**Search and rescue quadcopter for hire**

**Who and why**
- A rental firm hires aircraft by the week to police, fire and mountain rescue crews, who look for missing people by day and night.
- Crews change often. Units get knocked, landed hard and packed in a hurry.

**Goals**
- A quadcopter that carries a thermal and a colour camera and keeps the picture steady.
- 150 a year.
- 20 minutes (0.33 h) in the air on one 22.2 V pack, to suit the firm's chargers, at 345 W average.
- Take-off mass up to 3.5 kg.
- Holds its place in a 10 m/s wind.
- Control and video over 1 km in open country.

**Picture**
- View from 15° above the horizon to straight down, also while the aircraft leans 20° forward or back.
- Horizon held level through 25° of sideways lean.
- No landing gear in the picture.

**Cameras, supplied by the firm**
- Thermal: 44 mm cube, lens 32 mm across and 26 mm long, 127 g.
- Colour: 27 × 27 × 20 mm, with a lens 10 mm long, 16 g.

**Hard use**
- Packs into 600 × 300 × 250 mm with propellers off, and is made ready without tools.
- Lands on firm ground at 1.5 m/s without damage.
- A propeller in the wrong place or a reversed battery must be impossible.
- The firm's technician changes a damaged arm in 30 minutes with hand tools.
- Dust and wet grass; no flying in rain.

**Cost and making**
- Works cost under €2,000 without the cameras.
- The maker is a small metalworking and electronics assembly shop. It can't machine fibre laminates, for want of dust extraction, and has money for three small moulds at most.

# The design

**Loads and power**

1. **Mass sets the rotors.** I budget 2.8 kg, of which the pack is 0.85 kg. A second pack would make 3.65 kg, over the limit. Hover needs 2.8 × 9.81 / 4 = 6.9 N a rotor.

2. **Propellers of 13.5 inches (345 mm).** Ideal hover power is 4 × 6.9^1.5 / √(2 × 1.2 × 0.0935) = 153 W, so 345 W asks for 44% overall efficiency. Ten-inch propellers would need 207 W ideal, or 470 W at that efficiency. Fifteen-inch ones would cut the gap between neighbouring tips from 65 to 29 mm.

3. **Direct-drive 3510 motors, 350 rpm/V.** The propeller takes 0.36 N m at 7,300 rpm and gives 20.5 N; I design for 21 N. In hover it takes 0.36 × (4,300/7,300)² = 0.125 N m, half the motor's rated 0.25. The peak is 0.4. Four controllers at 14 A draw 56 A, within the 60 A battery plug.

4. **Landing is the hardest load.** The legs give about 40 N/mm (estimate), so 1.5 m/s brings 1.5 × √(40,000/2.8) = 179 m/s². With gravity that is 19 g.

**A 580 mm aircraft in a 300 mm wide space**

5. **Arms fold tailward.** Fixed arms would be 410 + 42 = 452 mm wide over the motors. Detachable arms leave plugs for crews to mate. So the rear arms swing 40°, then the front ones 127°. Packed size is about 541 × 235 × 201 mm, with the camera mount in its longest position.

6. **A snap clip holds each arm.** A clamp screw can be forgotten. A moulded acetal clip takes thrust on its solid upper jaw, and its sprung lower jaw lets the tube in sideways. It should release at 2.4 to 3.3 N m (estimate), against the motor's 0.4. By hand that is 2.4 / 0.236 = 10 N at the motor. A lighter clip parks the folded arm.

7. **Carbon arm tubes, 16 × 14 mm, bought cut to length.** They need no holes: sockets and saddles grip them. Bending at the clip is 21 × (236 − 41) = 4,100 N mm on 166 mm³, or 25 MPa.

**A frame that is also the wiring**

8. **Two 2 mm FR4 plates, 22 mm apart.** The shop can't cut carbon plates, but a board supplier delivers FR4 ready routed. The lower plate is also the power distribution board, which saves a separate board and its harness.  Twenty-two brass posts join them.

9. **Leads that survive folding.** Supply and signal leads run inside the tubes and round each pivot. On the front arms, folding takes up 17 mm, and the loop has 21 mm to spare. A clip before each supply plug takes the pull.

**Cameras ahead of the feet**

10. **The mount hangs at the nose.** Under the belly, the skids would flank the lens. At the nose the level lens stands 92 mm ahead of the front feet, so the legs can be fixed.

11. **Two axes.** The aircraft turns to pan; a third motor would add 39 g before its bracket. Pitch stops lie at 47° up and 117° down, roll stops at 32° each way.

12. **Balance keeps the motors small.** The thermal lens reaches 26 mm ahead of its body, so the body's front stands only 12 mm ahead of the pitch axis. At 14 mm the cradle would be 1.4 mm nose-heavy, and nothing slides that way to trim it. Cheeks slide ±2.5 mm to trim pitch, and the cameras slide sideways to trim roll. Even 2.5 mm out, the 0.22 kg cradle asks for 0.22 × 9.81 × 0.0025 = 0.005 N m of the rated 0.04.

13. **Stiff links, soft mounts.** Hanger and roll arm are 6 mm aluminium. Four silicone dampers carry the whole mount. Two bolts catch it 3 mm lower if a damper tears.

**Landing gear and battery**

14. **One sprung bow forms both legs.** It is 36 × 3 mm 7075-T6. Two 10 × 1 mm tube legs a side would be seven times stiffer (580 against 81 mm⁴) and raise the shock 2.7 times. At 19 g each side takes 260 N. At the bolt line, 64 mm in, that makes 260 × 64 / 44 = 378 MPa, under about 500.

15. **The pack hangs under the tail.** Its 0.85 kg × 52 mm = 44 kg mm offsets the cradle and roll arm, 0.22 × 152 + 0.09 × 125 = 45. It slides in its straps for the rest. Rubber-lined hangers carry its tray on two rails.

**Mistakes and radio**

16. **Handed parts.** Propellers screw onto studs handed to their rotation, so drag tightens them. A ring on each motor's seat fits only its own propeller's groove. The battery plug is keyed.

17. **Aerials clear of the plates.** The telemetry whip hangs from a lug behind the battery. The receiver's two aerials lie at right angles, one upright and one along an arm.

**How the pieces are made**

- The three moulds go to pieces that must flex: arm clip, park clip and rubber foot, 600 of each a year.
- Flat metal plates: laser-cut 5052, 1.5 to 3 mm. The hanger, roll arm and camera bracket are bent once. The hanger's and roll arm's screw holes are drilled after bending.
- Leg bow: cut along the grain and bent on a 15 mm radius, as this hard alloy cracks on tight bends.
- Root sockets, skid tees, rail hangers, riser and autopilot guard: printed PA12, with no tooling. The sockets' pivot eyes are reamed.
- Saddles, cradle side, hub and compass mast: milled or turned 6061. Frame posts: turned brass.
- Bought: motors, propellers, controllers, gimbal motors, autopilot, radios, tubes, dampers, pack and plugs.

**Order of assembly**

1. Build each arm on its tube, with clip, socket, motor and controller.
2. Solder the sockets to the lower plate. Fit clips and arms, then plug the arms in.
3. Bolt on the leg bow and the battery rails.
4. Fit the autopilot and radios to the upper plate, close the frame and add the nose plate.
5. Build and balance the camera mount, hang it on its dampers and fit the catch bolts.
6. Plug in the remaining leads, strap in the pack, calibrate, then fit the propellers.

For service, a front arm comes out after six post screws, its grommet, its supply plug and its signal plug. The battery rails cover the lower screws of the rear pivots, so for a rear arm the camera mount, the compass and the upper plate come off first.

**Check against the brief**

- 150 a year with three moulds: met.
- 20 minutes at 345 W: missed at the 44% efficiency of point 2. It uses 114 of 133 Wh at the budgeted 2.8 kg. At 3.0 kg, which the modelled pieces come to by rough densities, that becomes about 383 W and 126 Wh, with almost no reserve. Either 0.2 kg must go, or the drives must be shown to reach 170 / 345 = 49%.
- 22.2 V pack: met.
- Mass: met, about 3.0 kg by rough densities against 3.5. That is 0.2 kg over my budget.
- 10 m/s wind: to be tested; full thrust is 82 / (3.0 × 9.81) = 2.8 times the weight.
- 1 km range: to be tested.
- Steady picture: not shown. The dampers' natural frequency must be worked out against the rotors' 4,300 / 60 = 72 turns a second, then tried in flight.
- View: met for the angles. It needs 35° up and 110° down; the stops allow 47° and 117°. Roll has 32° for 25°. At the highest view a propeller's tip can cross an upper corner of the thermal picture. That stays open: the mount must move forward, or the firm must agree to it, which I have yet to ask.
- Landing gear out of the picture: met for the forward and downward views by the layout; to be tested at the edges of the field.
- Both cameras carried: met. At the lower pitch stop the 26 mm thermal lens stays 14 mm ahead of the roll arm's screws. Its rim lies about 44° below the colour lens's axis, so a colour picture taller than 88° would show it. I need that lens's angle from the firm.
- Packed size and no tools: met.
- 1.5 m/s landing: missed. At 3.0 kg the bow bears 275 × 64 / 44 = 400 MPa of about 500. The tray, with the pack's 158 N at mid-span, bears 158 × 122 / 4 / 31 = 155 MPa of 193. But each arm's 0.19 kg tip then pulls down with about 35 N, more than thrust lifts, and only the clip's sprung jaw is under the tube.
- Wrong propeller or reversed battery: met.
- Arm change in 30 minutes: to be tested, above all at the rear, where the camera mount and the upper plate come off first.
- Dust and wet grass: to be tested. The boards are open, so rain stays excluded, and they need a protective coating that isn't specified yet.
- Cost: not costed, so €2,000 isn't shown; parts and labour must be priced before release. The plate that doubles as wiring, the laser-cut and printed pieces and the bought drives serve it.

What I can't accept as it stands:
- The arm clips have no second lock, so a worn or half-shut one can fold an arm in flight and drop the aircraft on people. Each open arm needs a hand-closed latch that also bears the landing pull, 35 × 236 / 41 = 201 N at the clip; it adds weight and must do without a fourth mould. I have still to work out its shape, its hold on the plates and the room that the jaw needs to spring beside it.
- The folded rear rotors overlap, so all arms must be open before arming. A switch at each latch must keep the motors from arming until all four are shut on open arms; a latch shut over an empty clip mustn't count.
Still open:
- At its roll stop, the cradle's corner comes down to ground level. A 1.5 m/s landing also springs the legs by about 14 mm, so they must become taller by more than that; the packed height has 49 mm to spare. Until then the mount must be level for take-off and landing.

The model that follows still lacks the latches and their switches. I won't release it until both are in.

design.py (build123d, millimetres) builds the pieces and their assembly, and ends with product, the parts list, where each made piece names the folder of its shop programs. Its other words: bodies: what moves as one, the first standing still; joins: how the copies of a body hold; joints: a tree, each at 0 in the pose drawn; stops: copies that meet at the end of a range; followers: pushed along until they touch; cables: drawn only; order: each copy with the way it comes from, and how far; show: about six seconds of the product at work; limbs: a latch, tab or flap that bends as part of its piece; yearly: how many are made in a year; spec: the ratings, loads, sizes and flows of such a product; drives: what moves each axis; tools: tool points with their payload; balances: it walks, flies, swims or balances. Part 1 of 4:

FILE: design.py
"""Search and rescue quadcopter: folding X frame, four direct-drive rotors, two-axis gimbal with thermal and colour cameras."""
import functools
import math

from build123d import *

# The nose points to -y. Left and right are the viewer's, who faces the nose.

ON = (Align.CENTER, Align.CENTER, Align.MIN)
UNDER = (Align.CENTER, Align.CENTER, Align.MAX)
SIDES = (1, -1)
FLIP = Rot(180, 0, 0)
TO_X, FROM_X, TO_Y, FROM_Y = Rot(0, 90, 0), Rot(0, -90, 0), Rot(-90, 0, 0), Rot(90, 0, 0)  # a piece's +z points to +x, -x, +y, -y

# ---- Fasteners; nuts have nylon inserts, and screws in tapped metal go in with medium thread locker
M2, M25, M3, M4, M5 = 2, 2.5, 3, 4, 5
TAP_DRILL = {M25: 2.05, M3: 2.5, M4: 3.3, M5: 4.2}
CLEAR = {M2: 2.4, M25: 2.9, M3: 3.2, M4: 4.5}
BUTTON_HEAD = {M25: (4.7, 1.4, 1.5), M3: (5.7, 1.65, 2)}  # ISO 7380: across, high, key
CAP_HEAD = {M2: (3.8, 2, 1.5), M3: (5.5, 3, 2.5), M4: (7, 4, 3)}  # ISO 4762
NUT_FLATS, NUT_HEX, NUT_H = 5.5, 2.4, 4  # ISO 10511 M3
SET_SCREW_KEY = (1.5, 2)  # ISO 4026 M3: across, deep
INSERT_D, INSERT_L = 4, 4
TIE_W, TIE_T, TIE_HEAD = 2.5, 1, (5, 4.7, 3.6)
TAPE = 1  # double-sided foam tape
PLUG_GRIP = 0.02  # a side, of a plug in its socket
RUBBER_GRIP = 0.2  # a side, of a rubber sleeve on its tube

# ---- Centre frame
ARM_Z = 142
GAP = 22  # between the plates
POWER_T, TOP_T = 2, 2
DECK_Z, CEILING_Z = ARM_Z - GAP / 2, ARM_Z + GAP / 2
BELLY_Z, ROOF_Z = DECK_Z - POWER_T, CEILING_Z + TOP_T
POST_D, POST_TAP, POST_CHAMFER = 5, 6.5, 0.3
PLATE_R, WINDOW_R = 2.5, 1.5
FLANK = [(42, -105), (47, -101), (54, -88), (60, -88.5), (67, -95), (93, -70), (88, -56), (73, -33), (68, -14), (57, 1), (52, 7), (52, 46), (64, 62), (69, 69), (55, 87), (45, 100)]
TOP_NOSE = [(13.5, -82), (13.5, -110), (22, -121), (30, -121), (30, -110), (24, -105), (24, -88), (42, -88)]  # a fork under the nose plate, round the rear dampers
TOP_TAIL = [(25, 100), (18, 113)]
POWER_NOSE = [(15, -66), (15, -85), (29, -85), (29, -105)]  # the gimbal's hanger passes here
POWER_TAIL = [(45, 124), (37, 132)]  # carries the sockets of the battery and the rear arms
WINDOWS = [
    [(47, -68), (54, -49), (58, -49), (70, -66), (64, -73)],
    [(36, -45), (36, -27), (42, -21), (59, -21), (60, -28), (48, -29), (41, -45)],
    [(65, -37), (71, -37), (83, -55), (79, -59), (65, -44)],
    [(24, 53), (39, 51), (46, 69), (41, 75), (24, 72)],
]
POWER_WINDOWS = [[(47, -68), (54, -49), (58, -49), (65, -59), (58, -72)], WINDOWS[1], [(24, 53), (39, 51), (43, 62), (37, 70), (24, 70)]]  # cut back from the jaws' notches
JAW_NOTCH = (31, -8, 14)  # the power plate's rim is cut away under each arm clip's sprung jaw: from the pivot; from and to, across the arm
SIDE_SLOT = (40.5, 24, 6, 26)  # x, y, wide, long
LEAD_SLOT = (0, -42.5, 27, 11)
PUCK_SLOT = (-15.5, 44, 6, 10)  # behind the autopilot; the plug of the puck's lead passes it
BELLY_SLOT = (0, -50, 24, 8)  # leads to the gimbal and the transmitter
XT30, XT30_BODY, XT30_NOSE, XT30_PLUG, XT30_PITCH, XT30_HOLE = (10.2, 5.2), (-2, 8), 6, 14, 5, 1.9  # XT30PW socket, from its pins, and its plug
ARM_SOCKETS = {"front": (38, -84, 0), "rear": (36, 122, 180)}  # x, y and turn of the right pair, under the power plate
LEAD_CLIP, LEAD_CLIP_AT, LEAD_D, LEAD_Z = (6, 9, 5.2), {"front": 33, "rear": 43}, 2.4, 2.8  # in front of each socket
GROMMET_AT = (32, -15)  # a front arm's supply leads pass the power plate here; an XT30 goes through the hole
GROMMET_HOLE = 12  # hole in the panel
GROMMET_T = 2  # panel thickness
GROMMET_BORE = 8  # bore, for the cable
GROMMET_OD = 16  # flange diameter
GROMMET_F = 2  # flange thickness, each side
GROMMET_H = 6  # height over all
GROMMET_SKIN = 0  # skin that closes the bore at the outer face, 0 if open
JST = {  # top entry: pitch; socket and plug, each longer than the row of pins, wide, high; the socket's floor
    "XH": (2.5, (4.9, 5.8, 7), (3.2, 4.1, 7.5), 2.3), "PH": (2, (3.9, 4.5, 6), (2.8, 3.4, 6.2), 1.8), "GH": (1.25, (4.5, 4.25, 4.1), (2.5, 2.9, 5.7), 1.6)}
XH_PITCH, _, XH_PLUG, XH_FLOOR = JST["XH"]
PORT_DEEP = 3  # of a JST plug in a bought unit's case
OUTLETS = {  # x, y, turn and poles, under the power plate: two poles for 12 V, three for the payload's 5 V, four for the autopilot, so that no lead fits another rail
    "gimbal": (-17.5, -49, 90, 2), "transmitter": (17.5, -49, 90, 2), "autopilot": (0, -41, 0, 4), "switch": (-26, -49, 90, 3), "cameras": (26, -49, 90, 3)}

# ---- Arms
MOTOR_RADIUS = 290  # 580 diagonal
FRONT_ARM, FRONT_HEADING, FRONT_FOLD = 221, -47.5, 127  # pivot to motor; the right arms, from +x
REAR_ARM, REAR_HEADING, REAR_FOLD = 236, 37, 40
TUBE_D, TUBE_WALL, TUBE_START, TUBE_OVER, TUBE_SINK = 16, 1, 14, 28, 0.4
SOCKET_D, SOCKET_END, SOCKET_H, SOCKET_NOSE, SOCKET_CHEEK = 20.6, 30.5, 21.6, 12.4, 4.5  # a supply lead drawn round the nose bends on three diameters
SOCKET_MOUTH_R = 1.5  # spares the leads
SOCKET_SLIT, SOCKET_BOLT, SOCKET_EAR, SOCKET_STOP, SOCKET_PLAY = 0.6, (25, 12.3), (9, 9), 2, 0.1  # ear: across, high; the ears meet once the tube is squeezed
NUT_PLAY = 0.2  # in its pocket
POST_PLAY = 0.1  # of the socket's reamed eye, which shares the thrust's moment with the clip
CLIP_RADIUS, CLIP_W, CLIP_POSTS, CLIP_REACH, CLIP_TAIL = 41, 18, (17.5, 23.5), 7.5, 4  # the tail lies behind the second post
CLIP_WALL, CLIP_WEB, CLIP_DRAFT, CLIP_GRIP, CLIP_TAPER = 2, 8, 0.5, 0.1, 30  # cored for the mould; tight on its posts; its tail tapers, clear of the folded front arm
JAW_T, JAW_REACH, JAW_SLOT, JAW_ROOT = (4, 2.4, 1.4), 11, (1.6, 2.4), 140  # the sprung jaw: thick at back, bottom and tip; its slot: wide at back and root; degrees from the mouth to the root
JAW_BEND, JAW_LIFT = (-10, 2), 10  # where it bends most, and the degrees that the tube bends it
LIP_H, LIP_ANGLE, LIP_LAND, LIP_PRELOAD = 2.2, 45, 0.8, 0.4  # the lip is drawn into the tube: it seats the arm with 0.9 N m and lets go at 2.4 to 3.3, against the motor's 0.4
PARK_W, PARK_POSTS, PARK_CORE = 14, (13.5, 20.5), (7.6, 7.2, 2.6)  # a lighter clip keeps the folded arm
PARK_ROOT, PARK_T, PARK_SLOT, PARK_CLEAR, PARK_LIFT = 7.5, (2.9, 2, 1.1), 2.2, 0.1, 5  # its jaw: thick at root, seat and tip; degrees that the tube bends it
PARK_LIP_H, PARK_LIP_ANGLE, PARK_PRELOAD = 0.8, 25, 0.2
SADDLE_AT, SADDLE_T, SADDLE_W, SADDLE_H, SADDLE_GAP, SADDLE_BOLT, SADDLE_R = 25, 6, 30, 11, 0.3, 11.5, 2
MOUNT_T = 1.5
MOUNT_L, MOUNT_W, MOUNT_R = 57, 31, 3.5
MOUNT_Z = SADDLE_H + MOUNT_T
MOUNT_WINDOW, MOUNT_SHAFT_HOLE = (13, 13), 10

# ---- Motor 3510, 350 rpm/V, 12 teeth and 14 magnets
BELL_D, BELL_LOW, BELL_SHOULDER, BELL_TOP, BELL_TOP_D, BELL_WALL = 42, 4, 19.5, 24.5, 38, 1.2
SEAT_Z, SEAT_D, STUD_L = 25.5, 20, 9.3
CODE_RING, CODE_W, CODE_H, CODE_PLAY = {1: 6.3, -1: 8.3}, 1, 1.5, 0.2  # each hand has its own ring on the seat, and only its own propeller has the groove
BASE_D, BASE_T, BASE_HOLES, BASE_TUBE, BASE_TUBE_H = 37, 3.5, 25, 12, 20
STATOR_D, STACK, STACK_Z, TEETH, POLES, AIR_GAP, COIL_OVER = 35, 10, 7, 12, 14, 0.4, 2
SHAFT_D, BEARING_D, BEARING_W, BEARING_Z = 4, 9, 4, (1.5, 16)  # two 684 ZZ
VENTS, VENT_W, VENT_H, TOP_VENTS = 10, 9.5, 3.4, 5

# ---- Propeller, 345 across, in glass-filled nylon: 7.1 N at 4300 rpm, 20.5 N and 0.36 N m at 7300
HUB_D, HUB_FOOT, HUB_CONE, HUB_MID, HUB_H = 24, 20, 3.4, 6.8, 10.8
CAP_D, CAP_T, CAP_BOSS, CAP_EDGE, CAP_TAP = 25.5, 2.8, 9, 1.8, 10.5  # the threaded boss is moulded into the hub
BLADE_PITCH, BLADE_STEEPEST = 114.3, 19  # 13.5 x 4.5 inches
BLADE = [  # radius, leading edge, trailing edge, thickness; the root swells into the hub
    (8, 8, -8, 5), (18, 10, -9.5, 3.5), (30, 11.5, -13.5, 2.9), (42, 12, -20, 2.6), (54, 12, -22.5, 2.4), (66, 12, -21.5, 2.2), (80, 11.5, -18.5, 2),
    (100, 10.5, -15.5, 1.8), (120, 9, -13.5, 1.6), (140, 7.5, -11.5, 1.4), (156, 6, -9.5, 1.2), (166, 4, -8, 1), (172.5, -1, -6.5, 0.7)]
BLADE_RISE, BLADE_EDGE, BLADE_CAMBER = 2.5, 0.3, 0.04  # the tips stand higher than the root; camber as a share of the chord

# ---- Speed controller under the motor
ESC_FROM, ESC_TO, ESC_W, ESC_H, ESC_R, ESC_PAD, ESC_SEAM = -47, 21, 22, 9.5, 3.5, (36, 20, 4), 0.4
ESC_Z = -MOUNT_Z - ESC_PAD[2] - ESC_H / 2
CAN_D, CAN_L, CAN_AT = 6.3, 10, 7
ESC_TIES = (-3.5, -8.5)
DATA_PLUG = (14, 7, 5, 5)  # long, wide, high, proud of the tube

# ---- Landing gear
SKID_X, SKID_Y, SKID_Z, SKID_D, SKID_WALL, FOOT_PITCH = 102, 25, 12.5, 10, 1, 220
FOOT_D, FOOT_NECK, FOOT_NECK_L, FOOT_DEEP = 25, 15, 15, 6
SKID_L = FOOT_PITCH + 2 * FOOT_DEEP
LEG_T, LEG_W, LEG_LEAN, LEG_KNEE, LEG_TOE, LEG_BEND = 3, 36, 28, 33.5, 18.5, 15  # both legs are one sprung bow
LEG_BOLTS = [(x * 38, y * 12) for x in SIDES for y in SIDES]
TEE_D, TEE_L, TEE_CHEEK, TEE_H, TEE_BOLT, TEE_BOLT_Z, TEE_PINCH = 15, 48, 3, 16.5, 11, 11.5, 0.6  # the slit is wider than the leg by the pinch
TEE_W = LEG_T + TEE_PINCH + 2 * TEE_CHEEK

# ---- Battery on its rails
RAIL_X, RAIL_DROP, RAIL_D, RAIL_FROM, RAIL_L = 17, 11, 10, -40, 150
RAIL_Z = BELLY_Z - RAIL_DROP
HANGER_T, HANGER_RING, HANGER_BOSS, HANGER_BOLT = 3, 20, (15, 9), 3.8
RING_HOLE, RING_FLANGE, RING_LIP = 14, 17, 2
RING_L, FRAME_HANGERS = HANGER_T + 2 * RING_LIP, (-30, 92)
TRAY_HANGERS = [y + RING_L for y in FRAME_HANGERS]  # ring against ring
RAIL_PIN, RAIL_PIN_WALL, RAIL_PIN_SLOT, RAIL_PIN_AT = (2, 16), 0.4, 0.25, 5  # ISO 8752; they shut the four hangers in
RAIL_PINS = (FRAME_HANGERS[0] - RAIL_PIN_AT, TRAY_HANGERS[1] + RAIL_PIN_AT)
TRAY_T, TRAY_L, TRAY_W = 2, 134, 52
TRAY_Y, TRAY_Z = sum(TRAY_HANGERS) / 2, RAIL_Z - RAIL_DROP - TRAY_T
BATTERY, BATTERY_R, BATTERY_PAD = (46, 155, 50), 4, (40, 112, 4)
BATTERY_Y, BATTERY_TOP = 52, TRAY_Z - BATTERY_PAD[2]
STRAP_W, STRAP_T, STRAPS = 16, 1.2, (24, 76)
XT60, XT60_Y, XT60_DEEP = (15.5, 18, 8), 124, 7  # XT60 socket and plug
XT60_PIN_PITCH, XT60_PIN_Y, XT60_PIN_HOLE = 7.2, XT60_Y - 7.5, 2.7  # XT60PW pins

# ---- Autopilot, radios and satellite puck
PILOT, PILOT_Y, PILOT_MOUTH = (30, 58, 17), -1, (25, 4, 11)
PILOT_SEAM, PILOT_CAP = 0.4, 5  # its case is a sleeve between two end caps
PILOT_Z = ROOF_Z + TAPE
BRIDGE_T, BRIDGE_L, BRIDGE_SIDE, BRIDGE_KERB, BRIDGE_FOOT, BRIDGE_BOLTS = 1.6, 7, 1.8, 9, 9.5, [(x, y) for x in (-21, 21) for y in (-12, 6)]
BRIDGE_PLAY, BRIDGE_LEAD = 1, 0.6  # it stands clear of the autopilot, which rests on its foam alone
SERVO_PLUG, PLUG_DEEP, HEADER_PIN, MOTOR_PLUG_WAYS = (2.54, 14, 7.8), 6, 0.64, 5  # 2.54 mm pitch
PILOT_PLUGS = {"supply": (-10, 1), "receiver": (-5.5, 1), "outputs": (5, MOTOR_PLUG_WAYS)}  # in its front: x, ways
PILOT_PORTS, BUS = {"puck": -7, "telemetry": 7}, ("GH", 4)  # in its back: x; the plug of these and of the gimbal's sensor lead
RECEIVER, RECEIVER_Y, RECEIVER_PLUGS = (22, 32, 8), -6, {"autopilot": -4.5, "select": 4.5}  # under the top plate; x of the plugs in its front
RADIO, RADIO_Y, RADIO_PORT, MMCX = (22, 40, 8), 32, -12, (3.5, 7)  # telemetry radio behind it; y of the port in its right side; its aerial's plug
AERIAL_D, AERIAL_AT = 1.8, 82  # one of the receiver's two aerials is tied along the rear left arm
WHIP_AT, WHIP_LUG, WHIP, WHIP_FOOT = (22, 148), 13, (6, 96), (9, 20)  # the telemetry radio's aerial hangs from a lug behind the battery
SMA_D, SMA_PITCH, SMA_HOLE, SMA_L, SMA_BODY, SMA_NUT, SMA_DEEP = 6.35, 0.7, 6.5, 10, 8, (8, 2), 4  # SMA bulkhead socket, 1/4-36
MAST_Y, MAST_BASE, MAST_BOLTS = 78, (26, 8, 16, 13), 16  # base: across, drum height, top across, height
MAST_D, MAST_H, MAST_HEAD, MAST_COLLAR, MAST_SPIGOT = 12, 17, (18, 3), (16, 9), (8, 12)
MAST_PLAY, MAST_LEAD, MAST_TAP = 0.06, 0.3, (5.5, 6.5)  # the base's holes: tapped, drilled
MAST_FLAT, MAST_SCREW_Z, MAST_SCREW_L = (3, 7), 4.5, 10  # a set screw from behind bears on the spigot's flat: off the axis, long; every screw under the compass is brass
PUCK_D, PUCK_BOWL, PUCK_RIM, PUCK_DOME = 50, 7, 2, 7
PUCK_Z = ROOF_Z + MAST_BASE[3] + MAST_H
SENDER, SENDER_DOWN = (24, 28, 42), 25  # video transmitter, and its top end's distance down the right leg
SENDER_PLUG, SENDER_PORT = ("PH", 3), 10  # 12 V, ground and video, in its front, so far below its top

# ---- Gimbal
NOSE_T, NOSE_BACK, NOSE_FRONT, NOSE_HALF = 2, -49, -148, (25, 28)
NOSE_EYE, NOSE_EYE_Y, NOSE_ARC, NOSE_HOLE = 27, -92, (24.5, 6, 25), 4
NOSE_HOLES = [(x, y) for x in (-13, 0, 13) for y in (-62, -135)]
NOSE_POST, NOSE_BOLT = (19.5, -79), (25, -115)
GUARD_L, GUARD_HOLE, GUARD_WASHER = 12, 9, (12, 4.3, 1)  # the nose bolts go on through the damper plate and catch it 3 lower
DAMPER_X, DAMPER_YS, DAMPER_GAP, DAMPER_HOLE, DAMPER_D, DAMPER_LIP, DAMPER_BORE, EAR_D = 33, (-98, -147), 9, 7.5, 14, (11.5, 2), 4.5, 15
DAMPER_TIE, DAMPER_TIE_TURN, DAMPER_TIE_SLACK = (1.7, 8.2), 20, 3  # a loose tie through each rear damper: from and to, off its axis; turned inward
GIMBAL_Y = sum(DAMPER_YS) / 2
SPIDER_Z, SPIDER_D, SPIDER_ARM = ROOF_Z - DAMPER_GAP - NOSE_T, 36, 10
DRUM_D, DRUM_H, DRUM_BORE, DRUM_BOLTS, DRUM_CHAMFER = 28, 6, 9, 18, 0.8
LINK_T, LINK_BEND, STOP_T = 6, 9, 3  # roll arm and hanger; pitch stop
PITCH_Y, AXES_Z = -152, 61.5
ROLL_X, ROLL_Z = 3, AXES_Z  # the roll axis passes through the centre of what it carries
PITCH_VIEW, FRAME_TILT = (-20, 90), 27  # from the horizon, downward; the stops leave room for the airframe's tilt on top of that
ROLL_STOP, PITCH_STOPS = 32, (PITCH_VIEW[0] - FRAME_TILT, PITCH_VIEW[1] + FRAME_TILT)
STOP_PIN, STOP_RADIUS, STOP_LUG, HORN_W = (6, 25), 19, 10, 6  # a pin beside each motor meets two horns
GM_D, GM_L, GM_BASE_T, GM_BASE_HOLES, GM_BELL_HOLES, GM_TAP = 28, 23, 4, 19, 12, 4  # gimbal motor 2208
GM_STATOR, GM_STACK, GM_SHAFT, GM_BEARING, GM_TUBE = 22, 8, 4, (8, 3), 10
ROLL_ARM_Y, ROLL_ARM_H, ROLL_PAD, PITCH_PAD = -105, 22, 22, 32
POST_Y = ROLL_ARM_Y + LINK_T + GM_L  # the hanger's front face
HANGER_NECK, HANGER_WING, WING_BAR = 24, (-30, 21), 8  # the wing is two bars and an upright: from and to
GB, GB_Z, GB_HOLES, GB_T, SPACER = (42, 50), 97, (34, 42), 1.6, (6, 3)  # gimbal board
GB_SOCKETS = {  # x, y, turn, series and poles
    "supply": (-6, -21, 0, "XH", 2), "command": (6, -21, 180, "GH", 2), "pitch": (17.5, -7, 90, "PH", 3), "sensor": (17.5, 6, -90, *BUS), "roll": (3.5, 21, 180, "PH", 3)}
SWITCH, SWITCH_X, SWITCH_Z, SWITCH_PLUGS, SWITCH_DEEP, GREEN_PLUG, GREEN_DEEP = (15, 9, 46), -23.5, 92, (-11, 2, 15), 3, (10, 6, 12), 3
SWITCH_TAPE = (WING_BAR, 42, HANGER_WING[0] + WING_BAR / 2)  # wide, high, x; on the wing's upright
SIDE_X, SIDE_T, CRADLE_W, CRADLE_LOW, CRADLE_TOP, CRADLE_END = 10, 9, 18, 25, 76.5, -56.5
CHEEK_T, CHEEK_BAR, CHEEK_R = 2, 9, 3
CHEEK_BOLTS, CHEEK_TRIM = [(-52, 29.5), (14.5, 31.5), (14.5, 70.5)], 2.5  # the cheeks slide so far up and down the cradle side, to balance the pitch axis
CHEEK_TAP, SIDE_SINK = 5, (4.3, 5)
PITCH_MOTOR_X = SIDE_X + SIDE_T + STOP_T + GM_L
ARM_TIE_Y, GIMBAL_LEAD = -127, 2.2  # a tie holds the sensor lead on the roll arm
SHELF_Z, SHELF_FROM, SHELF_TAB, SHELF_PLAY, SHELF_SLOT = 28, -36, (-26, 7), 0.2, 7
CRADLE_POST_D = 6
SENSOR, SENSOR_X, SENSOR_PLUG = (17, 16, 1), -6, (17, 6, 4.5)  # inertial sensor board
SH_AT, SH_SOCKET, SH_PLUG, SH_DEEP = 4.9, (4.2, 6, 3), (5, 5, 2), 3  # its JST SH socket, which opens to +x, and the plug
THERMAL_X, THERMAL_Z, THERMAL_Y, THERMAL, THERMAL_L, THERMAL_BOLT = -14, 62, -164, 44, 44, 4  # so far back that the long lens balances on the pitch axis
THERMAL_FLANGE, LENS_D, LENS_RING, LENS_L, LENS_GLASS, LENS_THREAD = (46, 3), 32, 26, 26, 13, (24, 5)  # M24 x 0.5
THERMAL_SCREWS, THERMAL_SCREW, LENS_NOTCH = 38.5, (3, 1.2, 1.3), (23, 1.5)  # its front shell's screws: apart; across, high, key; the lens ring's spanner holes: apart, across
RISER, RISER_POCKET, CAMERA_BOLT_X = (36, CRADLE_W + 2 * CHEEK_T), (16, 12), -19
USB_PLUG, USB_AT, USB_SHELL = (23, 9, 12), (33, 10), (6, 3.5, 7)  # mini-USB on the camera's side: behind the front, above the lens
THERMAL_PLUG, THERMAL_PORT = ("GH", 2), (33, 12)  # its 5 V plug, on the other side
COLOUR_X, COLOUR_Y, COLOUR, COLOUR_L, COLOUR_LENS, COLOUR_GLASS, COLOUR_PAD = -12, -158, 27, 20, (14, 10), 7, 3  # M12 lens
COLOUR_RIM, COLOUR_PANEL, FOCUS_RING, FOCUS_RIBS = 2.5, 0.6, (15, 3), 24  # its front is sunk inside a rim; the ring: across, long
BRACKET_T, BRACKET_W, BRACKET_H, BRACKET_L, BRACKET_BOLT = 1.5, 20, 33, 15, 6
THERMAL_TOP = THERMAL_Z + THERMAL / 2
COLOUR_Z = THERMAL_TOP + COLOUR_PAD + COLOUR / 2
HANGER_LINE = [(GIMBAL_Y - DRUM_D / 2, SPIDER_Z - LINK_T / 2), (POST_Y + LINK_T / 2, SPIDER_Z - LINK_T / 2), (POST_Y + LINK_T / 2, ROLL_Z)]
ROLL_LINE = [(0, ROLL_ARM_Y + LINK_T / 2), (PITCH_MOTOR_X + LINK_T / 2, ROLL_ARM_Y + LINK_T / 2), (PITCH_MOTOR_X + LINK_T / 2, PITCH_Y)]
BRACKET_Y = COLOUR_Y + COLOUR_L
BRACKET_LINE = [(BRACKET_Y + BRACKET_L, THERMAL_TOP + BRACKET_T / 2), (BRACKET_Y + BRACKET_T / 2, THERMAL_TOP + BRACKET_T / 2), (BRACKET_Y + BRACKET_T / 2, THERMAL_TOP + BRACKET_H)]
BRACKET_HOLE_Y = BRACKET_Y + BRACKET_L - 5
GM_SEATS = (1.5, GM_L - GM_TAP - 3.5)
RISER_Z = CRADLE_LOW + CHEEK_BAR
RISER_H = THERMAL_Z - THERMAL / 2 - RISER_Z
THERMAL_FEET = [(CAMERA_BOLT_X - THERMAL_X, PITCH_Y - THERMAL_Y + side * THERMAL_BOLT, -THERMAL / 2) for side in SIDES]
THERMAL_ROOF = [(COLOUR_X - THERMAL_X + side * BRACKET_BOLT, BRACKET_HOLE_Y - THERMAL_Y, THERMAL / 2) for side in SIDES]
COLOUR_BACK = [(side * BRACKET_BOLT, COLOUR_L, 0) for side in SIDES]

# ---- The floors of the ports, each in its unit's own coordinates
PILOT_PORT_AT = {name: Pos(x, PILOT[1] / 2 - PORT_DEEP, PILOT[2] / 2) * TO_Y for name, x in PILOT_PORTS.items()}
RECEIVER_PORT_AT = {name: Pos(x, PLUG_DEEP - RECEIVER[1] / 2, -RECEIVER[2] / 2) * TO_X for name, x in RECEIVER_PLUGS.items()}
RADIO_PORT_AT = Pos(RADIO[0] / 2 - PORT_DEEP, RADIO_PORT, -RADIO[2] / 2) * TO_X * Rot(0, 0, 90)
RADIO_AERIAL_AT = Pos(0, RADIO[1] / 2 - PORT_DEEP, -RADIO[2] / 2) * TO_Y
SENDER_PORT_AT = Pos(-SENDER[0] / 2, PORT_DEEP - SENDER[1] / 2, -SENDER_PORT) * FROM_Y
THERMAL_PORT_AT = Pos(THERMAL / 2 - PORT_DEEP, *THERMAL_PORT) * TO_X * Rot(0, 0, 90)


def polar(radius, degrees):
    return radius * math.cos(math.radians(degrees)), radius * math.sin(math.radians(degrees))


def cross(diameter):
    """Four places on a circle, at 45 degrees to the axes."""
    return [polar(diameter / 2, 45 + 90 * k) for k in range(4)]


def both_sides(points):
    return [(side * x, y) for side in SIDES for x, y in points]


def symmetric(half):
    return [*half, *[(-x, y) for x, y in reversed(half)]]


def under_belly(x, y, turn):
    """The place of a piece that stands on the power plate's underside."""
    return Pos(x, y, BELLY_Z) * Rot(0, 0, turn) * Rot(0, 180, 0)


class Arm:
    """One of the four arms: its pivot, its heading, the way it folds and its rotor."""

    def __init__(self, name, side, front, blade, hand):
        self.name, self.side, self.front, self.blade, self.hand = name, side, front, blade, hand
        self.length, heading, fold = (FRONT_ARM, FRONT_HEADING, FRONT_FOLD) if front else (REAR_ARM, REAR_HEADING, REAR_FOLD)
        self.heading, self.fold = heading if side > 0 else 180 - heading, side * fold
        (mx, my), (dx, dy) = polar(MOTOR_RADIUS, -45 if front else 45), polar(self.length, heading)
        self.pivot = (side * (mx - dx), my - dy)
        self.root = Location((*self.pivot, ARM_Z), (0, 0, self.heading))
        self.tip = self.root * Pos(self.length, 0, 0)
        self.motor = self.tip * Pos(0, 0, MOUNT_Z)
        self.rotor = self.motor * Rot(0, 0, blade - self.heading)
        self.socket = self.root * Rot(90 - 90 * side, 0, 0)
        end = "front" if front else "rear"
        x, y, turn = ARM_SOCKETS[end]
        self.outlet = under_belly(side * x, y, turn)
        self.lead_clip = self.outlet * Pos(0, LEAD_CLIP_AT[end], 0)
        self.open_clip = self.root * Pos(CLIP_RADIUS, 0, 0) * Rot(0, 0, 90 - 90 * side)
        self.fold_clip = self.root * Rot(0, 0, self.fold) * Pos(CLIP_RADIUS, 0, 0) * Rot(0, 0, 90 + 90 * side)


ARMS = [Arm("front left", -1, True, 228, 1), Arm("front right", 1, True, -47, -1), Arm("rear left", -1, False, 134, -1), Arm("rear right", 1, False, 36, 1)]  # hand 1: anticlockwise
CLIPS = [(arm.open_clip, CLIP_POSTS) for arm in ARMS] + [(arm.fold_clip, PARK_POSTS) for arm in ARMS]
POSTS = [arm.pivot for arm in ARMS] + [tuple((clip * Pos(0, -at, 0)).position)[:2] for clip, posts in CLIPS for at in posts]
GROMMETS = both_sides([GROMMET_AT])
NOSE_POSTS, NOSE_BOLTS = both_sides([NOSE_POST]), both_sides([NOSE_BOLT])
DAMPERS = both_sides([(DAMPER_X, y) for y in DAMPER_YS])
LEG_HOLES = [(x, SKID_Y + y) for x, y in LEG_BOLTS]
HANGER_HOLES = both_sides([(HANGER_BOLT, y) for y in FRAME_HANGERS])
MAST_HOLES = [(x, MAST_Y + y) for x, y in cross(MAST_BOLTS)]
SADDLE_HOLES = [(x * SADDLE_AT, y * SADDLE_BOLT) for x in SIDES for y in SIDES]
GB_BOLTS = [(x * GB_HOLES[0] / 2, y * GB_HOLES[1] / 2) for x in SIDES for y in SIDES]
LEG_HIP = (SKID_X - (BELLY_Z - LEG_T / 2 - LEG_KNEE) * math.tan(math.radians(LEG_LEAN)), BELLY_Z - LEG_T / 2)
LEG_LINE = symmetric([(-SKID_X, LEG_TOE), (-SKID_X, LEG_KNEE), (-LEG_HIP[0], LEG_HIP[1])])
PITCH_PIN = polar(STOP_RADIUS, sum(PITCH_STOPS) / 2)  # behind and over the pitch axis


def rounded(points, radius):
    """A polygon with all its corners rounded."""
    with BuildSketch(mode=Mode.PRIVATE) as shape:
        with BuildLine():
            Polyline(*points, close=True)
        make_face()
        fillet(shape.vertices(), radius)
    face = shape.sketch_local.face()
    return face if face.normal_at().Z > 0 else -face


def bent_section(line, thickness, radius):
    """The section of a bent strip along its middle line."""
    with BuildSketch(mode=Mode.PRIVATE) as section:
        with BuildLine():
            FilletPolyline(*line, radius=radius + thickness / 2)
        trace(line_width=thickness)
    return section.sketch_local.clean()


def horned_disc(across, middle, swing):
    """A disc with two horns, between which the stop pin has `swing` degrees each side of `middle`."""
    spread = swing + math.degrees(math.asin((STOP_PIN[0] + HORN_W) / 2 / STOP_RADIUS))
    with BuildSketch(mode=Mode.PRIVATE) as disc:
        Circle(across / 2)
        for side in SIDES:
            SlotCenterPoint(polar(STOP_RADIUS / 2, middle + side * spread), polar(STOP_RADIUS, middle + side * spread), HORN_W)
    return disc.sketch_local


# ---------------------------------------------------------------- standard parts
def make_button_screw(d, length):
    across, high, key = BUTTON_HEAD[d]
    with BuildPart() as screw:
        with BuildSketch(Plane.XZ):
            with BuildLine():
                Polyline((across * 0.21, high), (0, high), (0, -length), (d * 0.38, -length), (d / 2, d * 0.12 - length), (d / 2, 0), (across / 2, 0), (across / 2, high * 0.15))
                RadiusArc((across / 2, high * 0.15), (across * 0.21, high), -across * 0.55)
            make_face()
        revolve(axis=Axis.Z)
        with BuildSketch(Plane.XY.offset(high)):
            RegularPolygon(key / 2, 6, major_radius=False)
        extrude(amount=-high * 0.6, mode=Mode.SUBTRACT)
    return screw.part


def make_cap_screw(d, length):
    across, high, key = CAP_HEAD[d]
    with BuildPart() as screw:
        Cylinder(across / 2, high, align=ON)
        Cylinder(d / 2, length, align=UNDER)
        chamfer(screw.edges().group_by(Axis.Z)[-1] + screw.edges().group_by(Axis.Z)[0], d * 0.1)
        with BuildSketch(Plane.XY.offset(high)):
            RegularPolygon(key / 2, 6, major_radius=False)
        extrude(amount=-high * 0.55, mode=Mode.SUBTRACT)
    return screw.part


def make_set_screw(d, length):
    with BuildPart() as screw:
        Cylinder(d / 2, length, align=UNDER)
        chamfer(screw.edges().group_by(Axis.Z)[0], d * 0.12)
        with BuildSketch():
            RegularPolygon(SET_SCREW_KEY[0] / 2, 6, major_radius=False)
        extrude(amount=-SET_SCREW_KEY[1], mode=Mode.SUBTRACT)
    return screw.part


def make_lock_nut():
    with BuildPart() as nut:
        with BuildSketch():
            RegularPolygon(NUT_FLATS / 2, 6, major_radius=False)
        extrude(amount=NUT_HEX)
        with Locations((0, 0, NUT_HEX)):
            Cone(2.6, 2.2, NUT_H - NUT_HEX, align=ON)
        Hole(M3 / 2)
    return nut.part


def make_sleeve(outside, bore, length, align=ON):
    with BuildPart() as sleeve:
        Cylinder(outside / 2, length, align=align)
        Hole(bore / 2)
    return sleeve.part


def make_spring_pin():
    d, length = RAIL_PIN
    with BuildPart() as pin:
        Cylinder(d / 2, length)
        chamfer(pin.edges().filter_by(GeomType.CIRCLE), RAIL_PIN_WALL / 2)
        Hole(d / 2 - RAIL_PIN_WALL)
        Box(RAIL_PIN_SLOT, d, length, align=(Align.CENTER, Align.MIN, Align.CENTER), mode=Mode.SUBTRACT)
    return pin.part


def make_pad(length, width, thickness):
    with BuildPart() as pad:
        with BuildSketch():
            RectangleRounded(length, width, 2)
        extrude(amount=thickness)
    return pad.part


# ---------------------------------------------------------------- centre frame
def make_frame_plate(outline, thickness, windows, slots, holes):
    with BuildPart() as plate:
        with BuildSketch():
            add(rounded(outline, PLATE_R))
            for window in windows:
                for side in SIDES:
                    add(rounded([(side * x, y) for x, y in window], WINDOW_R), mode=Mode.SUBTRACT)
            for x, y, wide, long in slots:
                with Locations((x, y)):
                    RectangleRounded(wide, long, PLATE_R, mode=Mode.SUBTRACT)
            for places, d in holes:
                with Locations(*places):
                    Circle(d / 2, mode=Mode.SUBTRACT)
        extrude(amount=thickness)
    return plate.part


def make_top_plate():
    slots = [LEAD_SLOT, PUCK_SLOT, *[(side * SIDE_SLOT[0], *SIDE_SLOT[1:]) for side in SIDES]]
    return make_frame_plate(symmetric(TOP_NOSE + FLANK + TOP_TAIL), TOP_T, WINDOWS, slots, [(POSTS + NOSE_POSTS + NOSE_BOLTS + BRIDGE_BOLTS, CLEAR[M3]), (MAST_HOLES, CLEAR[M25])])


def notched_flank():
    """The right flank of the power plate: the top plate's, with a notch under each arm clip's sprung jaw."""
    deep, near, far = JAW_NOTCH
    rim = CLIP_RADIUS + CLIP_TAIL + 1
    front, rear = ([tuple((arm.root * Pos(*corner)).position)[:2] for corner in ((rim, near), (deep, near), (deep, far))] for arm in ARMS if arm.side > 0)
    return [*FLANK[:5], *front, *FLANK[7:-2], *rear, (POWER_TAIL[0][0], FLANK[-1][1] + PLATE_R)]


def make_power_plate():
    half, (x, y), lug, tail = POWER_NOSE + notched_flank() + POWER_TAIL, WHIP_AT, WHIP_LUG / 2, POWER_TAIL[-1][1]
    outline = [*half, (x + lug, tail), (x + lug, y + lug), (x - lug, y + lug), (x - lug, tail), *symmetric(half)[len(half):]]
    arm_pins = both_sides([(x + side * XT30_PITCH / 2, y) for x, y, _ in ARM_SOCKETS.values() for side in SIDES])
    holes = [(POSTS + NOSE_POSTS + LEG_HOLES + HANGER_HOLES, CLEAR[M3]), (both_sides([(XT60_PIN_PITCH / 2, XT60_PIN_Y)]), XT60_PIN_HOLE), (arm_pins, XT30_HOLE), ([WHIP_AT], SMA_HOLE), (GROMMETS, GROMMET_HOLE)]
    return make_frame_plate(outline, POWER_T, POWER_WINDOWS, [BELLY_SLOT], holes)


def make_grommet_grommet():
    with BuildPart() as grommet:
        with Locations((0, 0, GROMMET_F / 2), (0, 0, -GROMMET_T - GROMMET_F / 2)):
            Cylinder(GROMMET_OD / 2, GROMMET_F)
        fillet(grommet.edges(), 0.4 * GROMMET_F)
        with Locations((0, 0, -GROMMET_T / 2)):
            Cylinder(GROMMET_HOLE / 2, GROMMET_T)  # the groove that the panel sits in
        with Locations((0, 0, GROMMET_F - GROMMET_SKIN)):
            Cylinder(GROMMET_BORE / 2, GROMMET_H - GROMMET_SKIN, align=(Align.CENTER, Align.CENTER, Align.MAX), mode=Mode.SUBTRACT)
        rims = grommet.edges().filter_by(GeomType.CIRCLE).filter_by(lambda e: abs(e.radius - GROMMET_BORE / 2) < 0.01).sort_by(Axis.Z)
        fillet(rims[:1] if GROMMET_SKIN else rims, 0.2 * GROMMET_F)
    return grommet.part


def make_tapped_post(d, length, thread, depth):
    with BuildPart() as post:
        Cylinder(d / 2, length, align=ON)
        chamfer(post.edges().filter_by(GeomType.CIRCLE), POST_CHAMFER)
        Cylinder(thread / 2, depth, align=ON, mode=Mode.SUBTRACT)
        with Locations((0, 0, length)):
            Cylinder(thread / 2, depth, align=UNDER, mode=Mode.SUBTRACT)
        Hole(TAP_DRILL[thread] / 2)
    return post.part


def make_frame_post():
    return make_tapped_post(POST_D, GAP, M3, POST_TAP)


def lip_line(high, angle, preload, reach):
    """The top of a clip's lower jaw: up the flank that presses the tube into its seat, over the land and down the lead-in."""
    r, (lean_y, lean_z) = TUBE_D / 2, polar(1, 90 - angle)
    foot, crest = ((r - preload + z * lean_z) / lean_y for z in (-r, high - r))
    return [(foot, -r), (crest, high - r), (crest + LIP_LAND, high - r), (reach, -r)]


def clip_back(posts):
    """From under the posts round to the top of the tube's seat."""
    r, half, back = TUBE_D / 2, GAP / 2, posts[1] + 2 * CLIP_TAIL
    return [(-back, -half), (-back, half), (CLIP_REACH, half), (CLIP_REACH, r + 1), (CLIP_REACH / 2, r), (0, r)]


def make_clip(section, wide, posts, face, cores=()):
    """The tube lies along x and snaps in from +y. The upper jaw takes the thrust; the lower one is a spring. Behind `face` it is cored to a web."""
    back = posts[1] + CLIP_TAIL / math.sin(math.radians(CLIP_TAPER))
    shoulder = back - wide / 2 / math.tan(math.radians(CLIP_TAPER))
    with BuildPart() as clip:
        extrude(Plane.YZ * section, amount=wide / 2, both=True, taper=CLIP_DRAFT)
        with BuildSketch():
            add(rounded([(0, -back), *symmetric([(wide / 2, -shoulder), (wide / 2, GAP)])], CLIP_TAIL))
        extrude(amount=GAP, both=True, mode=Mode.INTERSECT)
        with BuildSketch(Plane.YZ.offset(CLIP_WEB / 2), Plane.YZ.offset(-wide / 2)):
            with Locations((-face - CLIP_WALL - back / 2, 0)):
                RectangleRounded(back, GAP - 2 * CLIP_WALL, CLIP_WALL / 2)
        extrude(amount=(wide - CLIP_WEB) / 2, mode=Mode.SUBTRACT)
        for y, z, d in cores:
            with Locations((0, -y, z)):
                Cylinder(d / 2, wide, rotation=(0, 90, 0), mode=Mode.SUBTRACT)
        with Locations(*[(0, -at, 0) for at in posts]):
            Hole((POST_D - CLIP_GRIP) / 2)
    return clip.part


def make_arm_clip():
    """Holds an open arm. Its jaw hangs from above the tube and wraps round behind it, thickest where the moment is greatest."""
    r, (back_t, bottom_t, tip_t), (slot, eye) = TUBE_D / 2, JAW_T, JAW_SLOT
    lip, low, face = lip_line(LIP_H, LIP_ANGLE, LIP_PRELOAD, JAW_REACH), r + bottom_t, r + back_t + slot
    centre = Vector(bottom_t - back_t, 0)  # of the jaw's outside
    root, eye_centre, over = (centre + polar(low + out, JAW_ROOT) for out in (0, eye / 2, eye))
    with BuildSketch() as section:
        with BuildLine():
            Polyline((0, -r), *lip, (JAW_REACH, -r - tip_t), (lip[0][0], -low), (centre.X, -low))
            ThreePointArc((centre.X, -low), (-r - back_t, 0), root)
            ThreePointArc(root, eye_centre + polar(eye / 2, JAW_ROOT - 90), over)
            TangentArc(over, (-face, 0), tangent=polar(1, JAW_ROOT + 90))
            Polyline((-face, 0), (-face, -GAP / 2), *clip_back(CLIP_POSTS))
            ThreePointArc((0, r), (-r, 0), (0, -r))
        make_face()
    return make_clip(section.sketch, CLIP_W, CLIP_POSTS, face)


def make_park_clip():
    """Holds a folded arm, on the ground; its short jaw stays between the plates."""
    r, half = TUBE_D / 2, GAP / 2
    root = (-PARK_ROOT, PARK_CLEAR + PARK_T[0] - half)
    slot = (-PARK_ROOT, root[1] + PARK_SLOT)
    heel = (-math.sqrt(r**2 - slot[1] ** 2), slot[1])
    with BuildSketch() as section:
        with BuildLine():
            Polyline(root, *lip_line(PARK_LIP_H, PARK_LIP_ANGLE, PARK_PRELOAD, CLIP_REACH), (CLIP_REACH, -r - PARK_T[2]), (0, -r - PARK_T[1]), (-PARK_ROOT, PARK_CLEAR - half), (-PARK_POSTS[0], -half), *clip_back(PARK_POSTS))
            ThreePointArc((0, r), (-r, 0), heel)
            Line(heel, slot)
            ThreePointArc(slot, (-PARK_ROOT - PARK_SLOT / 2, root[1] + PARK_SLOT / 2), root)
        make_face()
    return make_clip(section.sketch, PARK_W, PARK_POSTS, r, [PARK_CORE])


def make_lead_clip():
    """Grips an arm's two supply leads, which run along y, so that folding doesn't pull at their plug."""
    long, wide, high = LEAD_CLIP
    with BuildPart() as clip:
        with BuildSketch(Plane.XZ):
            Rectangle(wide, LEAD_Z - LEAD_D / 2, align=(Align.CENTER, Align.MIN))
            with Locations((0, LEAD_Z)):
                SlotCenterToCenter(LEAD_D, 2 * (high - LEAD_Z))
                SlotCenterToCenter(LEAD_D, LEAD_D, mode=Mode.SUBTRACT)
                Rectangle(LEAD_D * 0.7, high, align=(Align.CENTER, Align.MIN), mode=Mode.SUBTRACT)
        extrude(amount=long / 2, both=True)
    return clip.part


def keyed_section(wide, high, less):
    """Of an XT30 or XT60: two corners are cut off."""
    w, h, cut = wide / 2 - less, high / 2 - less, high / 4
    return [(-w, -h), (w - cut, -h), (w, cut - h), (w, h - cut), (w - cut, h), (-w, h)]


def make_arm_socket():
    """XT30PW, on its pins; its nose points to +y."""
    with BuildPart() as socket:
        with Locations((0, sum(XT30_BODY) / 2, 0)):
            Box(XT30[0], XT30_BODY[1] - XT30_BODY[0], XT30[1], align=ON)
        with BuildSketch(Plane.XZ.offset(-XT30_BODY[1])):
            with Locations((0, XT30[1] / 2)):
                Polygon(*keyed_section(*XT30, 0.7), align=None)
        extrude(amount=-XT30_NOSE)
    return socket.part


def make_arm_plug():
    """XT30, where it sits on the socket."""
    with BuildPart() as plug:
        for less, deep, mode in ((0, XT30_PLUG, Mode.ADD), (0.7 + PLUG_GRIP, XT30_NOSE, Mode.SUBTRACT)):
            with BuildSketch(Plane.XZ.offset(-XT30_BODY[1])):
                with Locations((0, XT30[1] / 2)):
                    Polygon(*keyed_section(*XT30, less), align=None)
            extrude(amount=-deep, mode=mode)
    return plug.part


def jst_plug_size(series, poles, grip=0):
    pitch, _, (over, wide, high), _ = JST[series]
    return (poles - 1) * pitch + over - 2 * grip, wide, high


def make_jst_socket(series, poles):
    pitch, (over, wide, high), _, floor = JST[series]
    with BuildPart() as socket:
        Box((poles - 1) * pitch + over, wide, high, align=ON)
        with Locations((0, 0, floor)):
            Box(*jst_plug_size(series, poles, PLUG_GRIP), align=ON, mode=Mode.SUBTRACT)
    return socket.part


def make_jst_plug(series, poles):
    return make_plug_body(jst_plug_size(series, poles))


# ---------------------------------------------------------------- arm
def make_root_socket():
    """Turns on a frame post at the origin. The tube is bonded in and pinched by a bolt beside the bore, which stays clear; the leads leave between the cheeks."""
    mouth, (x, y), (ear, high) = TUBE_START - SOCKET_STOP, SOCKET_BOLT, SOCKET_EAR
    with BuildPart() as socket:
        with BuildSketch(Plane.YZ.offset(mouth)):
            Circle(SOCKET_D / 2)
            Circle(TUBE_D / 2 - TUBE_WALL, mode=Mode.SUBTRACT)
        extrude(amount=SOCKET_END - mouth)
        fillet(socket.edges().group_by(Axis.X)[0].sort_by(SortBy.RADIUS)[0], SOCKET_MOUTH_R)
        with BuildSketch(Plane.XY.offset(-SOCKET_H / 2), Plane.XY.offset(SOCKET_H / 2 - SOCKET_CHEEK)):
            Polygon((0, -SOCKET_NOSE / 2), (mouth, -7), (SOCKET_END, -4), (SOCKET_END, 4), (mouth, 7), (0, SOCKET_NOSE / 2), align=None)
        extrude(amount=SOCKET_CHEEK)
        Cylinder(SOCKET_NOSE / 2, SOCKET_H)
        with BuildSketch(Plane.XY.offset(high / 2)):
            SlotCenterPoint((x, y / 2), (x, y), ear)
        extrude(amount=-high - NUT_HEX)
        with Locations((x, y, 0)):
            Hole(CLEAR[M3] / 2)
        with BuildSketch(Plane.XY.offset(-high / 2)):
            with Locations((x, y)):
                RegularPolygon((NUT_FLATS + NUT_PLAY) / 2, 6, major_radius=False)
        extrude(amount=-NUT_H, mode=Mode.SUBTRACT)
        with BuildSketch(Plane.YZ.offset(mouth)):
            Circle(TUBE_D / 2 - TUBE_WALL)
        extrude(amount=SOCKET_STOP, mode=Mode.SUBTRACT)
        with BuildSketch(Plane.YZ.offset(TUBE_START)):
            Circle((TUBE_D + SOCKET_PLAY) / 2)
        extrude(amount=SOCKET_END, mode=Mode.SUBTRACT)
        with Locations((SOCKET_END, 0, 0)):
            Cone(TUBE_D / 2 - 0.5, TUBE_D / 2 + 0.5, 1, rotation=(0, 90, 0), align=UNDER, mode=Mode.SUBTRACT)
            Box(2 * (SOCKET_END - TUBE_START - 1), SOCKET_D, SOCKET_SLIT, align=(Align.CENTER, Align.MIN, Align.CENTER), mode=Mode.SUBTRACT)
        Hole((POST_D + POST_PLAY) / 2)
    return socket.part


def make_arm_tube(arm_length):
    with BuildPart() as tube:
        with BuildSketch(Plane.YZ.offset(TUBE_START)):
            Circle(TUBE_D / 2)
            Circle(TUBE_D / 2 - TUBE_WALL, mode=Mode.SUBTRACT)
        extrude(amount=arm_length + TUBE_OVER - TUBE_START)
        chamfer(tube.edges().filter_by(GeomType.CIRCLE).group_by(SortBy.RADIUS)[0], TUBE_SINK)  # spares the leads
    return tube.part


def make_front_tube():
    return make_arm_tube(FRONT_ARM)


def make_rear_tube():
    return make_arm_tube(REAR_ARM)

def make_saddle():
    """Half a tube clamp; a pair stands a little apart, so that the bolts squeeze the tube."""
    with BuildPart() as saddle:
        with BuildSketch(Plane.XY.offset(SADDLE_GAP)):
            RectangleRounded(SADDLE_T, SADDLE_W, SADDLE_R)
            with GridLocations(0, 2 * SADDLE_BOLT, 1, 2):
                Circle(CLEAR[M3] / 2, mode=Mode.SUBTRACT)
        extrude(amount=SADDLE_H - SADDLE_GAP)
        Cylinder(TUBE_D / 2, SADDLE_T, rotation=(0, 90, 0), mode=Mode.SUBTRACT)
    return saddle.part


def make_motor_plate():
    with BuildPart() as plate:
        with BuildSketch():
            RectangleRounded(MOUNT_L, MOUNT_W, MOUNT_R)
            Circle(MOUNT_SHAFT_HOLE / 2, mode=Mode.SUBTRACT)
            with Locations(*SADDLE_HOLES, *cross(BASE_HOLES)):
                Circle(CLEAR[M3] / 2, mode=Mode.SUBTRACT)
        extrude(amount=MOUNT_T)
    return plate.part


def make_controller_plate():
    """Its waist keeps the two ties in place."""
    ear, waist = MOUNT_L / 2 - 2 * MOUNT_R - 2, MOUNT_L / 2 - 4 * MOUNT_R
    with BuildPart() as plate:
        with BuildSketch():
            half = [(waist, -ESC_W / 2), (ear, -MOUNT_W / 2), (MOUNT_L / 2, -MOUNT_W / 2), (MOUNT_L / 2, MOUNT_W / 2), (ear, MOUNT_W / 2), (waist, ESC_W / 2)]
            add(rounded(symmetric(half), MOUNT_R))
            with GridLocations(2 * MOUNT_WINDOW[0], 0, 2, 1):
                RectangleRounded(*MOUNT_WINDOW, MOUNT_R, mode=Mode.SUBTRACT)
            with Locations(*SADDLE_HOLES):
                Circle(CLEAR[M3] / 2, mode=Mode.SUBTRACT)
        extrude(amount=MOUNT_T)
    return plate.part


def make_controller_pad():
    return make_pad(*ESC_PAD)


def make_speed_controller():
    with BuildPart() as controller:
        with BuildSketch(Plane.YZ.offset(ESC_FROM)):
            RectangleRounded(ESC_W, ESC_H, ESC_R)
        extrude(amount=ESC_TO - ESC_FROM)
        chamfer(controller.faces().filter_by(Axis.X).edges(), 0.8)
        with Locations(*[((ESC_FROM + ESC_TO) / 2, side * ESC_W / 2, 0) for side in SIDES]):
            Box(ESC_TO - ESC_FROM, 2 * ESC_SEAM, ESC_SEAM, mode=Mode.SUBTRACT)  # where the halves of its case meet
    return controller.part


def make_controller_capacitor():
    with BuildPart() as can:
        Cylinder(CAN_D / 2, CAN_L, align=ON)
        fillet(can.edges().sort_by(Axis.Z)[-1], 0.7)
    return can.part


def make_controller_tie():
    """Drawn round the plate, the pad and the controller; the head lies on the plate, beside the tube."""
    top, bottom = -SADDLE_H, ESC_Z - ESC_H / 2
    with BuildPart() as tie:
        with BuildSketch(Plane.YZ):
            for grow, mode in ((TIE_T, Mode.ADD), (0, Mode.SUBTRACT)):
                with BuildSketch(mode=Mode.PRIVATE) as ring:
                    with Locations((0, (top + bottom) / 2)):
                        Rectangle(ESC_W + 2 * grow, top - bottom + 2 * grow)
                    fillet(ring.vertices().group_by(Axis.Y)[0], ESC_R + grow)
                    if grow:
                        fillet(ring.vertices().group_by(Axis.Y)[-1], grow)
                add(ring.sketch_local, mode=mode)
        extrude(amount=TIE_W / 2, both=True)
        with Locations((0, ESC_W / 2 - TIE_HEAD[0] / 2 + TIE_T, top)):
            Box(TIE_HEAD[1], TIE_HEAD[0], TIE_HEAD[2], align=ON)
    return tie.part


def make_aerial_tie():
    with BuildPart() as tie:
        with BuildSketch(Plane.YZ):
            for grow, mode in ((TIE_T, Mode.ADD), (0, Mode.SUBTRACT)):
                Circle(TUBE_D / 2 + grow, mode=mode)
                with Locations((0, TUBE_D / 2)):
                    SlotOverall(2 * (AERIAL_D + grow), AERIAL_D + 2 * grow, rotation=90, mode=mode)
        extrude(amount=TIE_W / 2, both=True)
        with Locations((0, 0, -TUBE_D / 2)):
            Box(TIE_HEAD[1], TIE_HEAD[0], TIE_HEAD[2], align=UNDER)
    return tie.part


def make_data_plug():
    """The controller's service plug, parked in the top of the tube's mouth."""
    long, wide, high, _ = DATA_PLUG
    bore = TUBE_D / 2 - TUBE_WALL - 0.05
    with BuildPart() as plug:
        with BuildSketch(Plane.YZ):
            with Locations((0, bore - high / 2)):
                RectangleRounded(wide, high + 1, 1)
            Circle(bore, mode=Mode.INTERSECT)
        extrude(amount=-long)
        with BuildSketch(Plane.YZ):
            with Locations(*[(side * 1.5, bore - high / 2 - 0.5) for side in SIDES]):
                Circle(0.8)
        extrude(amount=-3, mode=Mode.SUBTRACT)
    return plug.part


# ---------------------------------------------------------------- motor and propeller
def make_motor_base():
    with BuildPart() as base:
        with BuildSketch():
            Circle(BASE_D / 2)
            with PolarLocations(BASE_D / 2 + 1, 4):
                Circle(7, mode=Mode.SUBTRACT)  # cooling air, and the way out for the leads
            with Locations(*cross(BASE_HOLES)):
                Circle(M3 / 2, mode=Mode.SUBTRACT)
        extrude(amount=BASE_T)
        Cylinder(BASE_TUBE / 2, BASE_TUBE_H, align=ON)
        Hole(BEARING_D / 2 - 0.7)
        Cylinder(BEARING_D / 2, BEARING_Z[0] + BEARING_W, align=ON, mode=Mode.SUBTRACT)
        with Locations((0, 0, BEARING_Z[1])):
            Cylinder(BEARING_D / 2, BEARING_W, align=ON, mode=Mode.SUBTRACT)
    return base.part


def make_motor_stator():
    with BuildPart() as stator:
        with BuildSketch(Plane.XY.offset(STACK_Z)):
            Circle(STATOR_D / 2)
            Circle(STATOR_D / 2 - 1, mode=Mode.SUBTRACT)
            with PolarLocations(STATOR_D / 2, TEETH, 180 / TEETH):
                Rectangle(4, 1.8, mode=Mode.SUBTRACT)
            with PolarLocations(STATOR_D / 4 + 2, TEETH):
                Rectangle(STATOR_D / 2 - 5, 2)
            Circle(BASE_TUBE / 2 + 2.5)
            Circle(BASE_TUBE / 2, mode=Mode.SUBTRACT)
        extrude(amount=STACK)
    return stator.part


def make_motor_windings():
    inner, outer = BASE_TUBE / 2 + 2.6, STATOR_D / 2 - 1.6
    with BuildPart() as coils:
        with BuildSketch(Plane.XY.offset(STACK_Z - COIL_OVER)):
            with PolarLocations(0, TEETH):
                Polygon((inner, -2), (outer, -3.6), (outer, 3.6), (inner, 2), align=None)
        extrude(amount=STACK + 2 * COIL_OVER)
        with Locations((0, 0, STACK_Z + STACK / 2)):
            with PolarLocations((inner + outer) / 2, TEETH):
                Box(outer - inner + 1, 2, STACK, mode=Mode.SUBTRACT)
        with BuildSketch(Plane.XY.offset(STACK_Z - COIL_OVER)):
            Circle(inner + 1)
            Circle(inner - 1, mode=Mode.SUBTRACT)  # the crossovers between the coils
        extrude(amount=1)
    return coils.part


def make_motor_magnets():
    with BuildPart() as magnets:
        with BuildSketch(Plane.XY.offset(STACK_Z - 0.5)):
            Circle(BELL_D / 2 - BELL_WALL)
            Circle(STATOR_D / 2 + AIR_GAP, mode=Mode.SUBTRACT)
            with PolarLocations(STATOR_D / 2 + AIR_GAP, POLES):
                Rectangle(3, 1.4, mode=Mode.SUBTRACT)
        extrude(amount=STACK + 1)
    return magnets.part


def make_motor_bell(hand):
    r, shaft = BELL_D / 2, SHAFT_D / 2 - 0.02
    with BuildPart() as bell:
        with BuildSketch(Plane.XZ):
            Polygon((0, 0.5), (2.8, 0.5), (2.8, BEARING_Z[0] - 0.05), (shaft, BEARING_Z[0] - 0.05), (shaft, BASE_TUBE_H + 0.05), (2.8, BASE_TUBE_H + 0.05), (5, BELL_TOP - 2),
                    (BELL_TOP_D / 2 - 1, BELL_TOP - 2), (r - BELL_WALL, BELL_SHOULDER), (r - BELL_WALL, BELL_LOW), (r - 0.5, BELL_LOW), (r, BELL_LOW + 0.5), (r, BELL_SHOULDER + 1.5),
                    (BELL_TOP_D / 2, BELL_TOP), (SEAT_D / 2, BELL_TOP), (SEAT_D / 2, SEAT_Z), (M5 / 2, SEAT_Z), (M5 / 2, SEAT_Z + STUD_L - 0.5), (M5 / 2 - 0.5, SEAT_Z + STUD_L), (0, SEAT_Z + STUD_L), align=None)
        revolve(axis=Axis.Z)
        with BuildSketch(*[Plane.YZ.rotated((0, 0, 360 * k / VENTS)).offset(BELL_TOP_D / 2 - 3) for k in range(VENTS)]):
            with Locations((0, BELL_SHOULDER + VENT_H / 2)):
                RectangleRounded(VENT_W, VENT_H, 1)
        extrude(amount=6, mode=Mode.SUBTRACT)
        with BuildSketch(Plane.XY.offset(BELL_TOP)):
            with PolarLocations(SEAT_D / 2 + 2.8, TOP_VENTS):
                SlotOverall(9, 3.6, rotation=90)
        extrude(amount=-3, mode=Mode.SUBTRACT)
        with BuildSketch(Plane.XY.offset(SEAT_Z)):
            Circle(CODE_RING[hand] + CODE_W / 2)
            Circle(CODE_RING[hand] - CODE_W / 2, mode=Mode.SUBTRACT)
        extrude(amount=CODE_H)
    return bell.part


def blade_section(row, hand):
    """A cambered aerofoil, set to the propeller's pitch."""
    radius, lead, trail, thickness = row
    slope = min(BLADE_PITCH / (2 * math.pi * radius), math.tan(math.radians(BLADE_STEEPEST)))
    middle = HUB_MID + BLADE_RISE * (radius - BLADE[0][0]) / (BLADE[-1][0] - BLADE[0][0])
    shape = [(0, 0), (0.06, 0.6), (0.3, 1), (0.65, 0.65), (1, 0)]  # share of the chord, share of the thickness

    def skin(side):
        for along, thick in shape:
            y, camber = lead + (trail - lead) * along, BLADE_CAMBER * (lead - trail) * (4 * along * (1 - along) - 1)
            yield hand * y, middle + slope * y + camber + side * (BLADE_EDGE + (thickness - BLADE_EDGE) * thick) / 2

    back, face = list(skin(1)), list(skin(-1))
    with BuildSketch(Plane.YZ.offset(radius), mode=Mode.PRIVATE) as section:
        with BuildLine():
            Spline(*back)
            Line(back[-1], face[-1])
            Spline(*face[::-1])
            Line(face[0], back[0])
        make_face()
    return section.sketch.face()


@functools.cache
def make_propeller(hand):
    """hand 1 turns anticlockwise, seen from above. It screws on as a whole, and its drag tightens it."""
    sections = [blade_section(row, hand) for row in BLADE]
    with BuildPart() as propeller:
        blade = loft(sections, mode=Mode.PRIVATE)
        with BuildSketch(Plane.XZ):
            Polygon((0, 0), (HUB_FOOT / 2, 0), (HUB_D / 2, HUB_CONE), (HUB_D / 2, HUB_H), (0, HUB_H), align=None)
        revolve(axis=Axis.Z)
        with PolarLocations(0, 2):
            add(blade)
        Hole(CAP_BOSS / 2)
        with BuildSketch():
            Circle(CODE_RING[hand] + CODE_W / 2 + CODE_PLAY)
            Circle(CODE_RING[hand] - CODE_W / 2 - CODE_PLAY, mode=Mode.SUBTRACT)
        extrude(amount=CODE_H + CODE_PLAY, mode=Mode.SUBTRACT)
    return propeller.part


def make_propeller_ccw():
    return make_propeller(1)


def make_propeller_cw():
    return make_propeller(-1)


def make_hub_cap():
    """The propeller's captive nut: handed to its rotation, with a nylon ring that holds it when the motor brakes."""
    with BuildPart() as cap:
        Cylinder(CAP_BOSS / 2, HUB_H, align=ON)
        with Locations((0, 0, HUB_H)):
            Cylinder(CAP_D / 2, CAP_T, align=ON)
        fillet(cap.edges().sort_by(Axis.Z)[-1], CAP_EDGE)
        Cylinder(M5 / 2, CAP_TAP, align=ON, mode=Mode.SUBTRACT)
    return cap.part
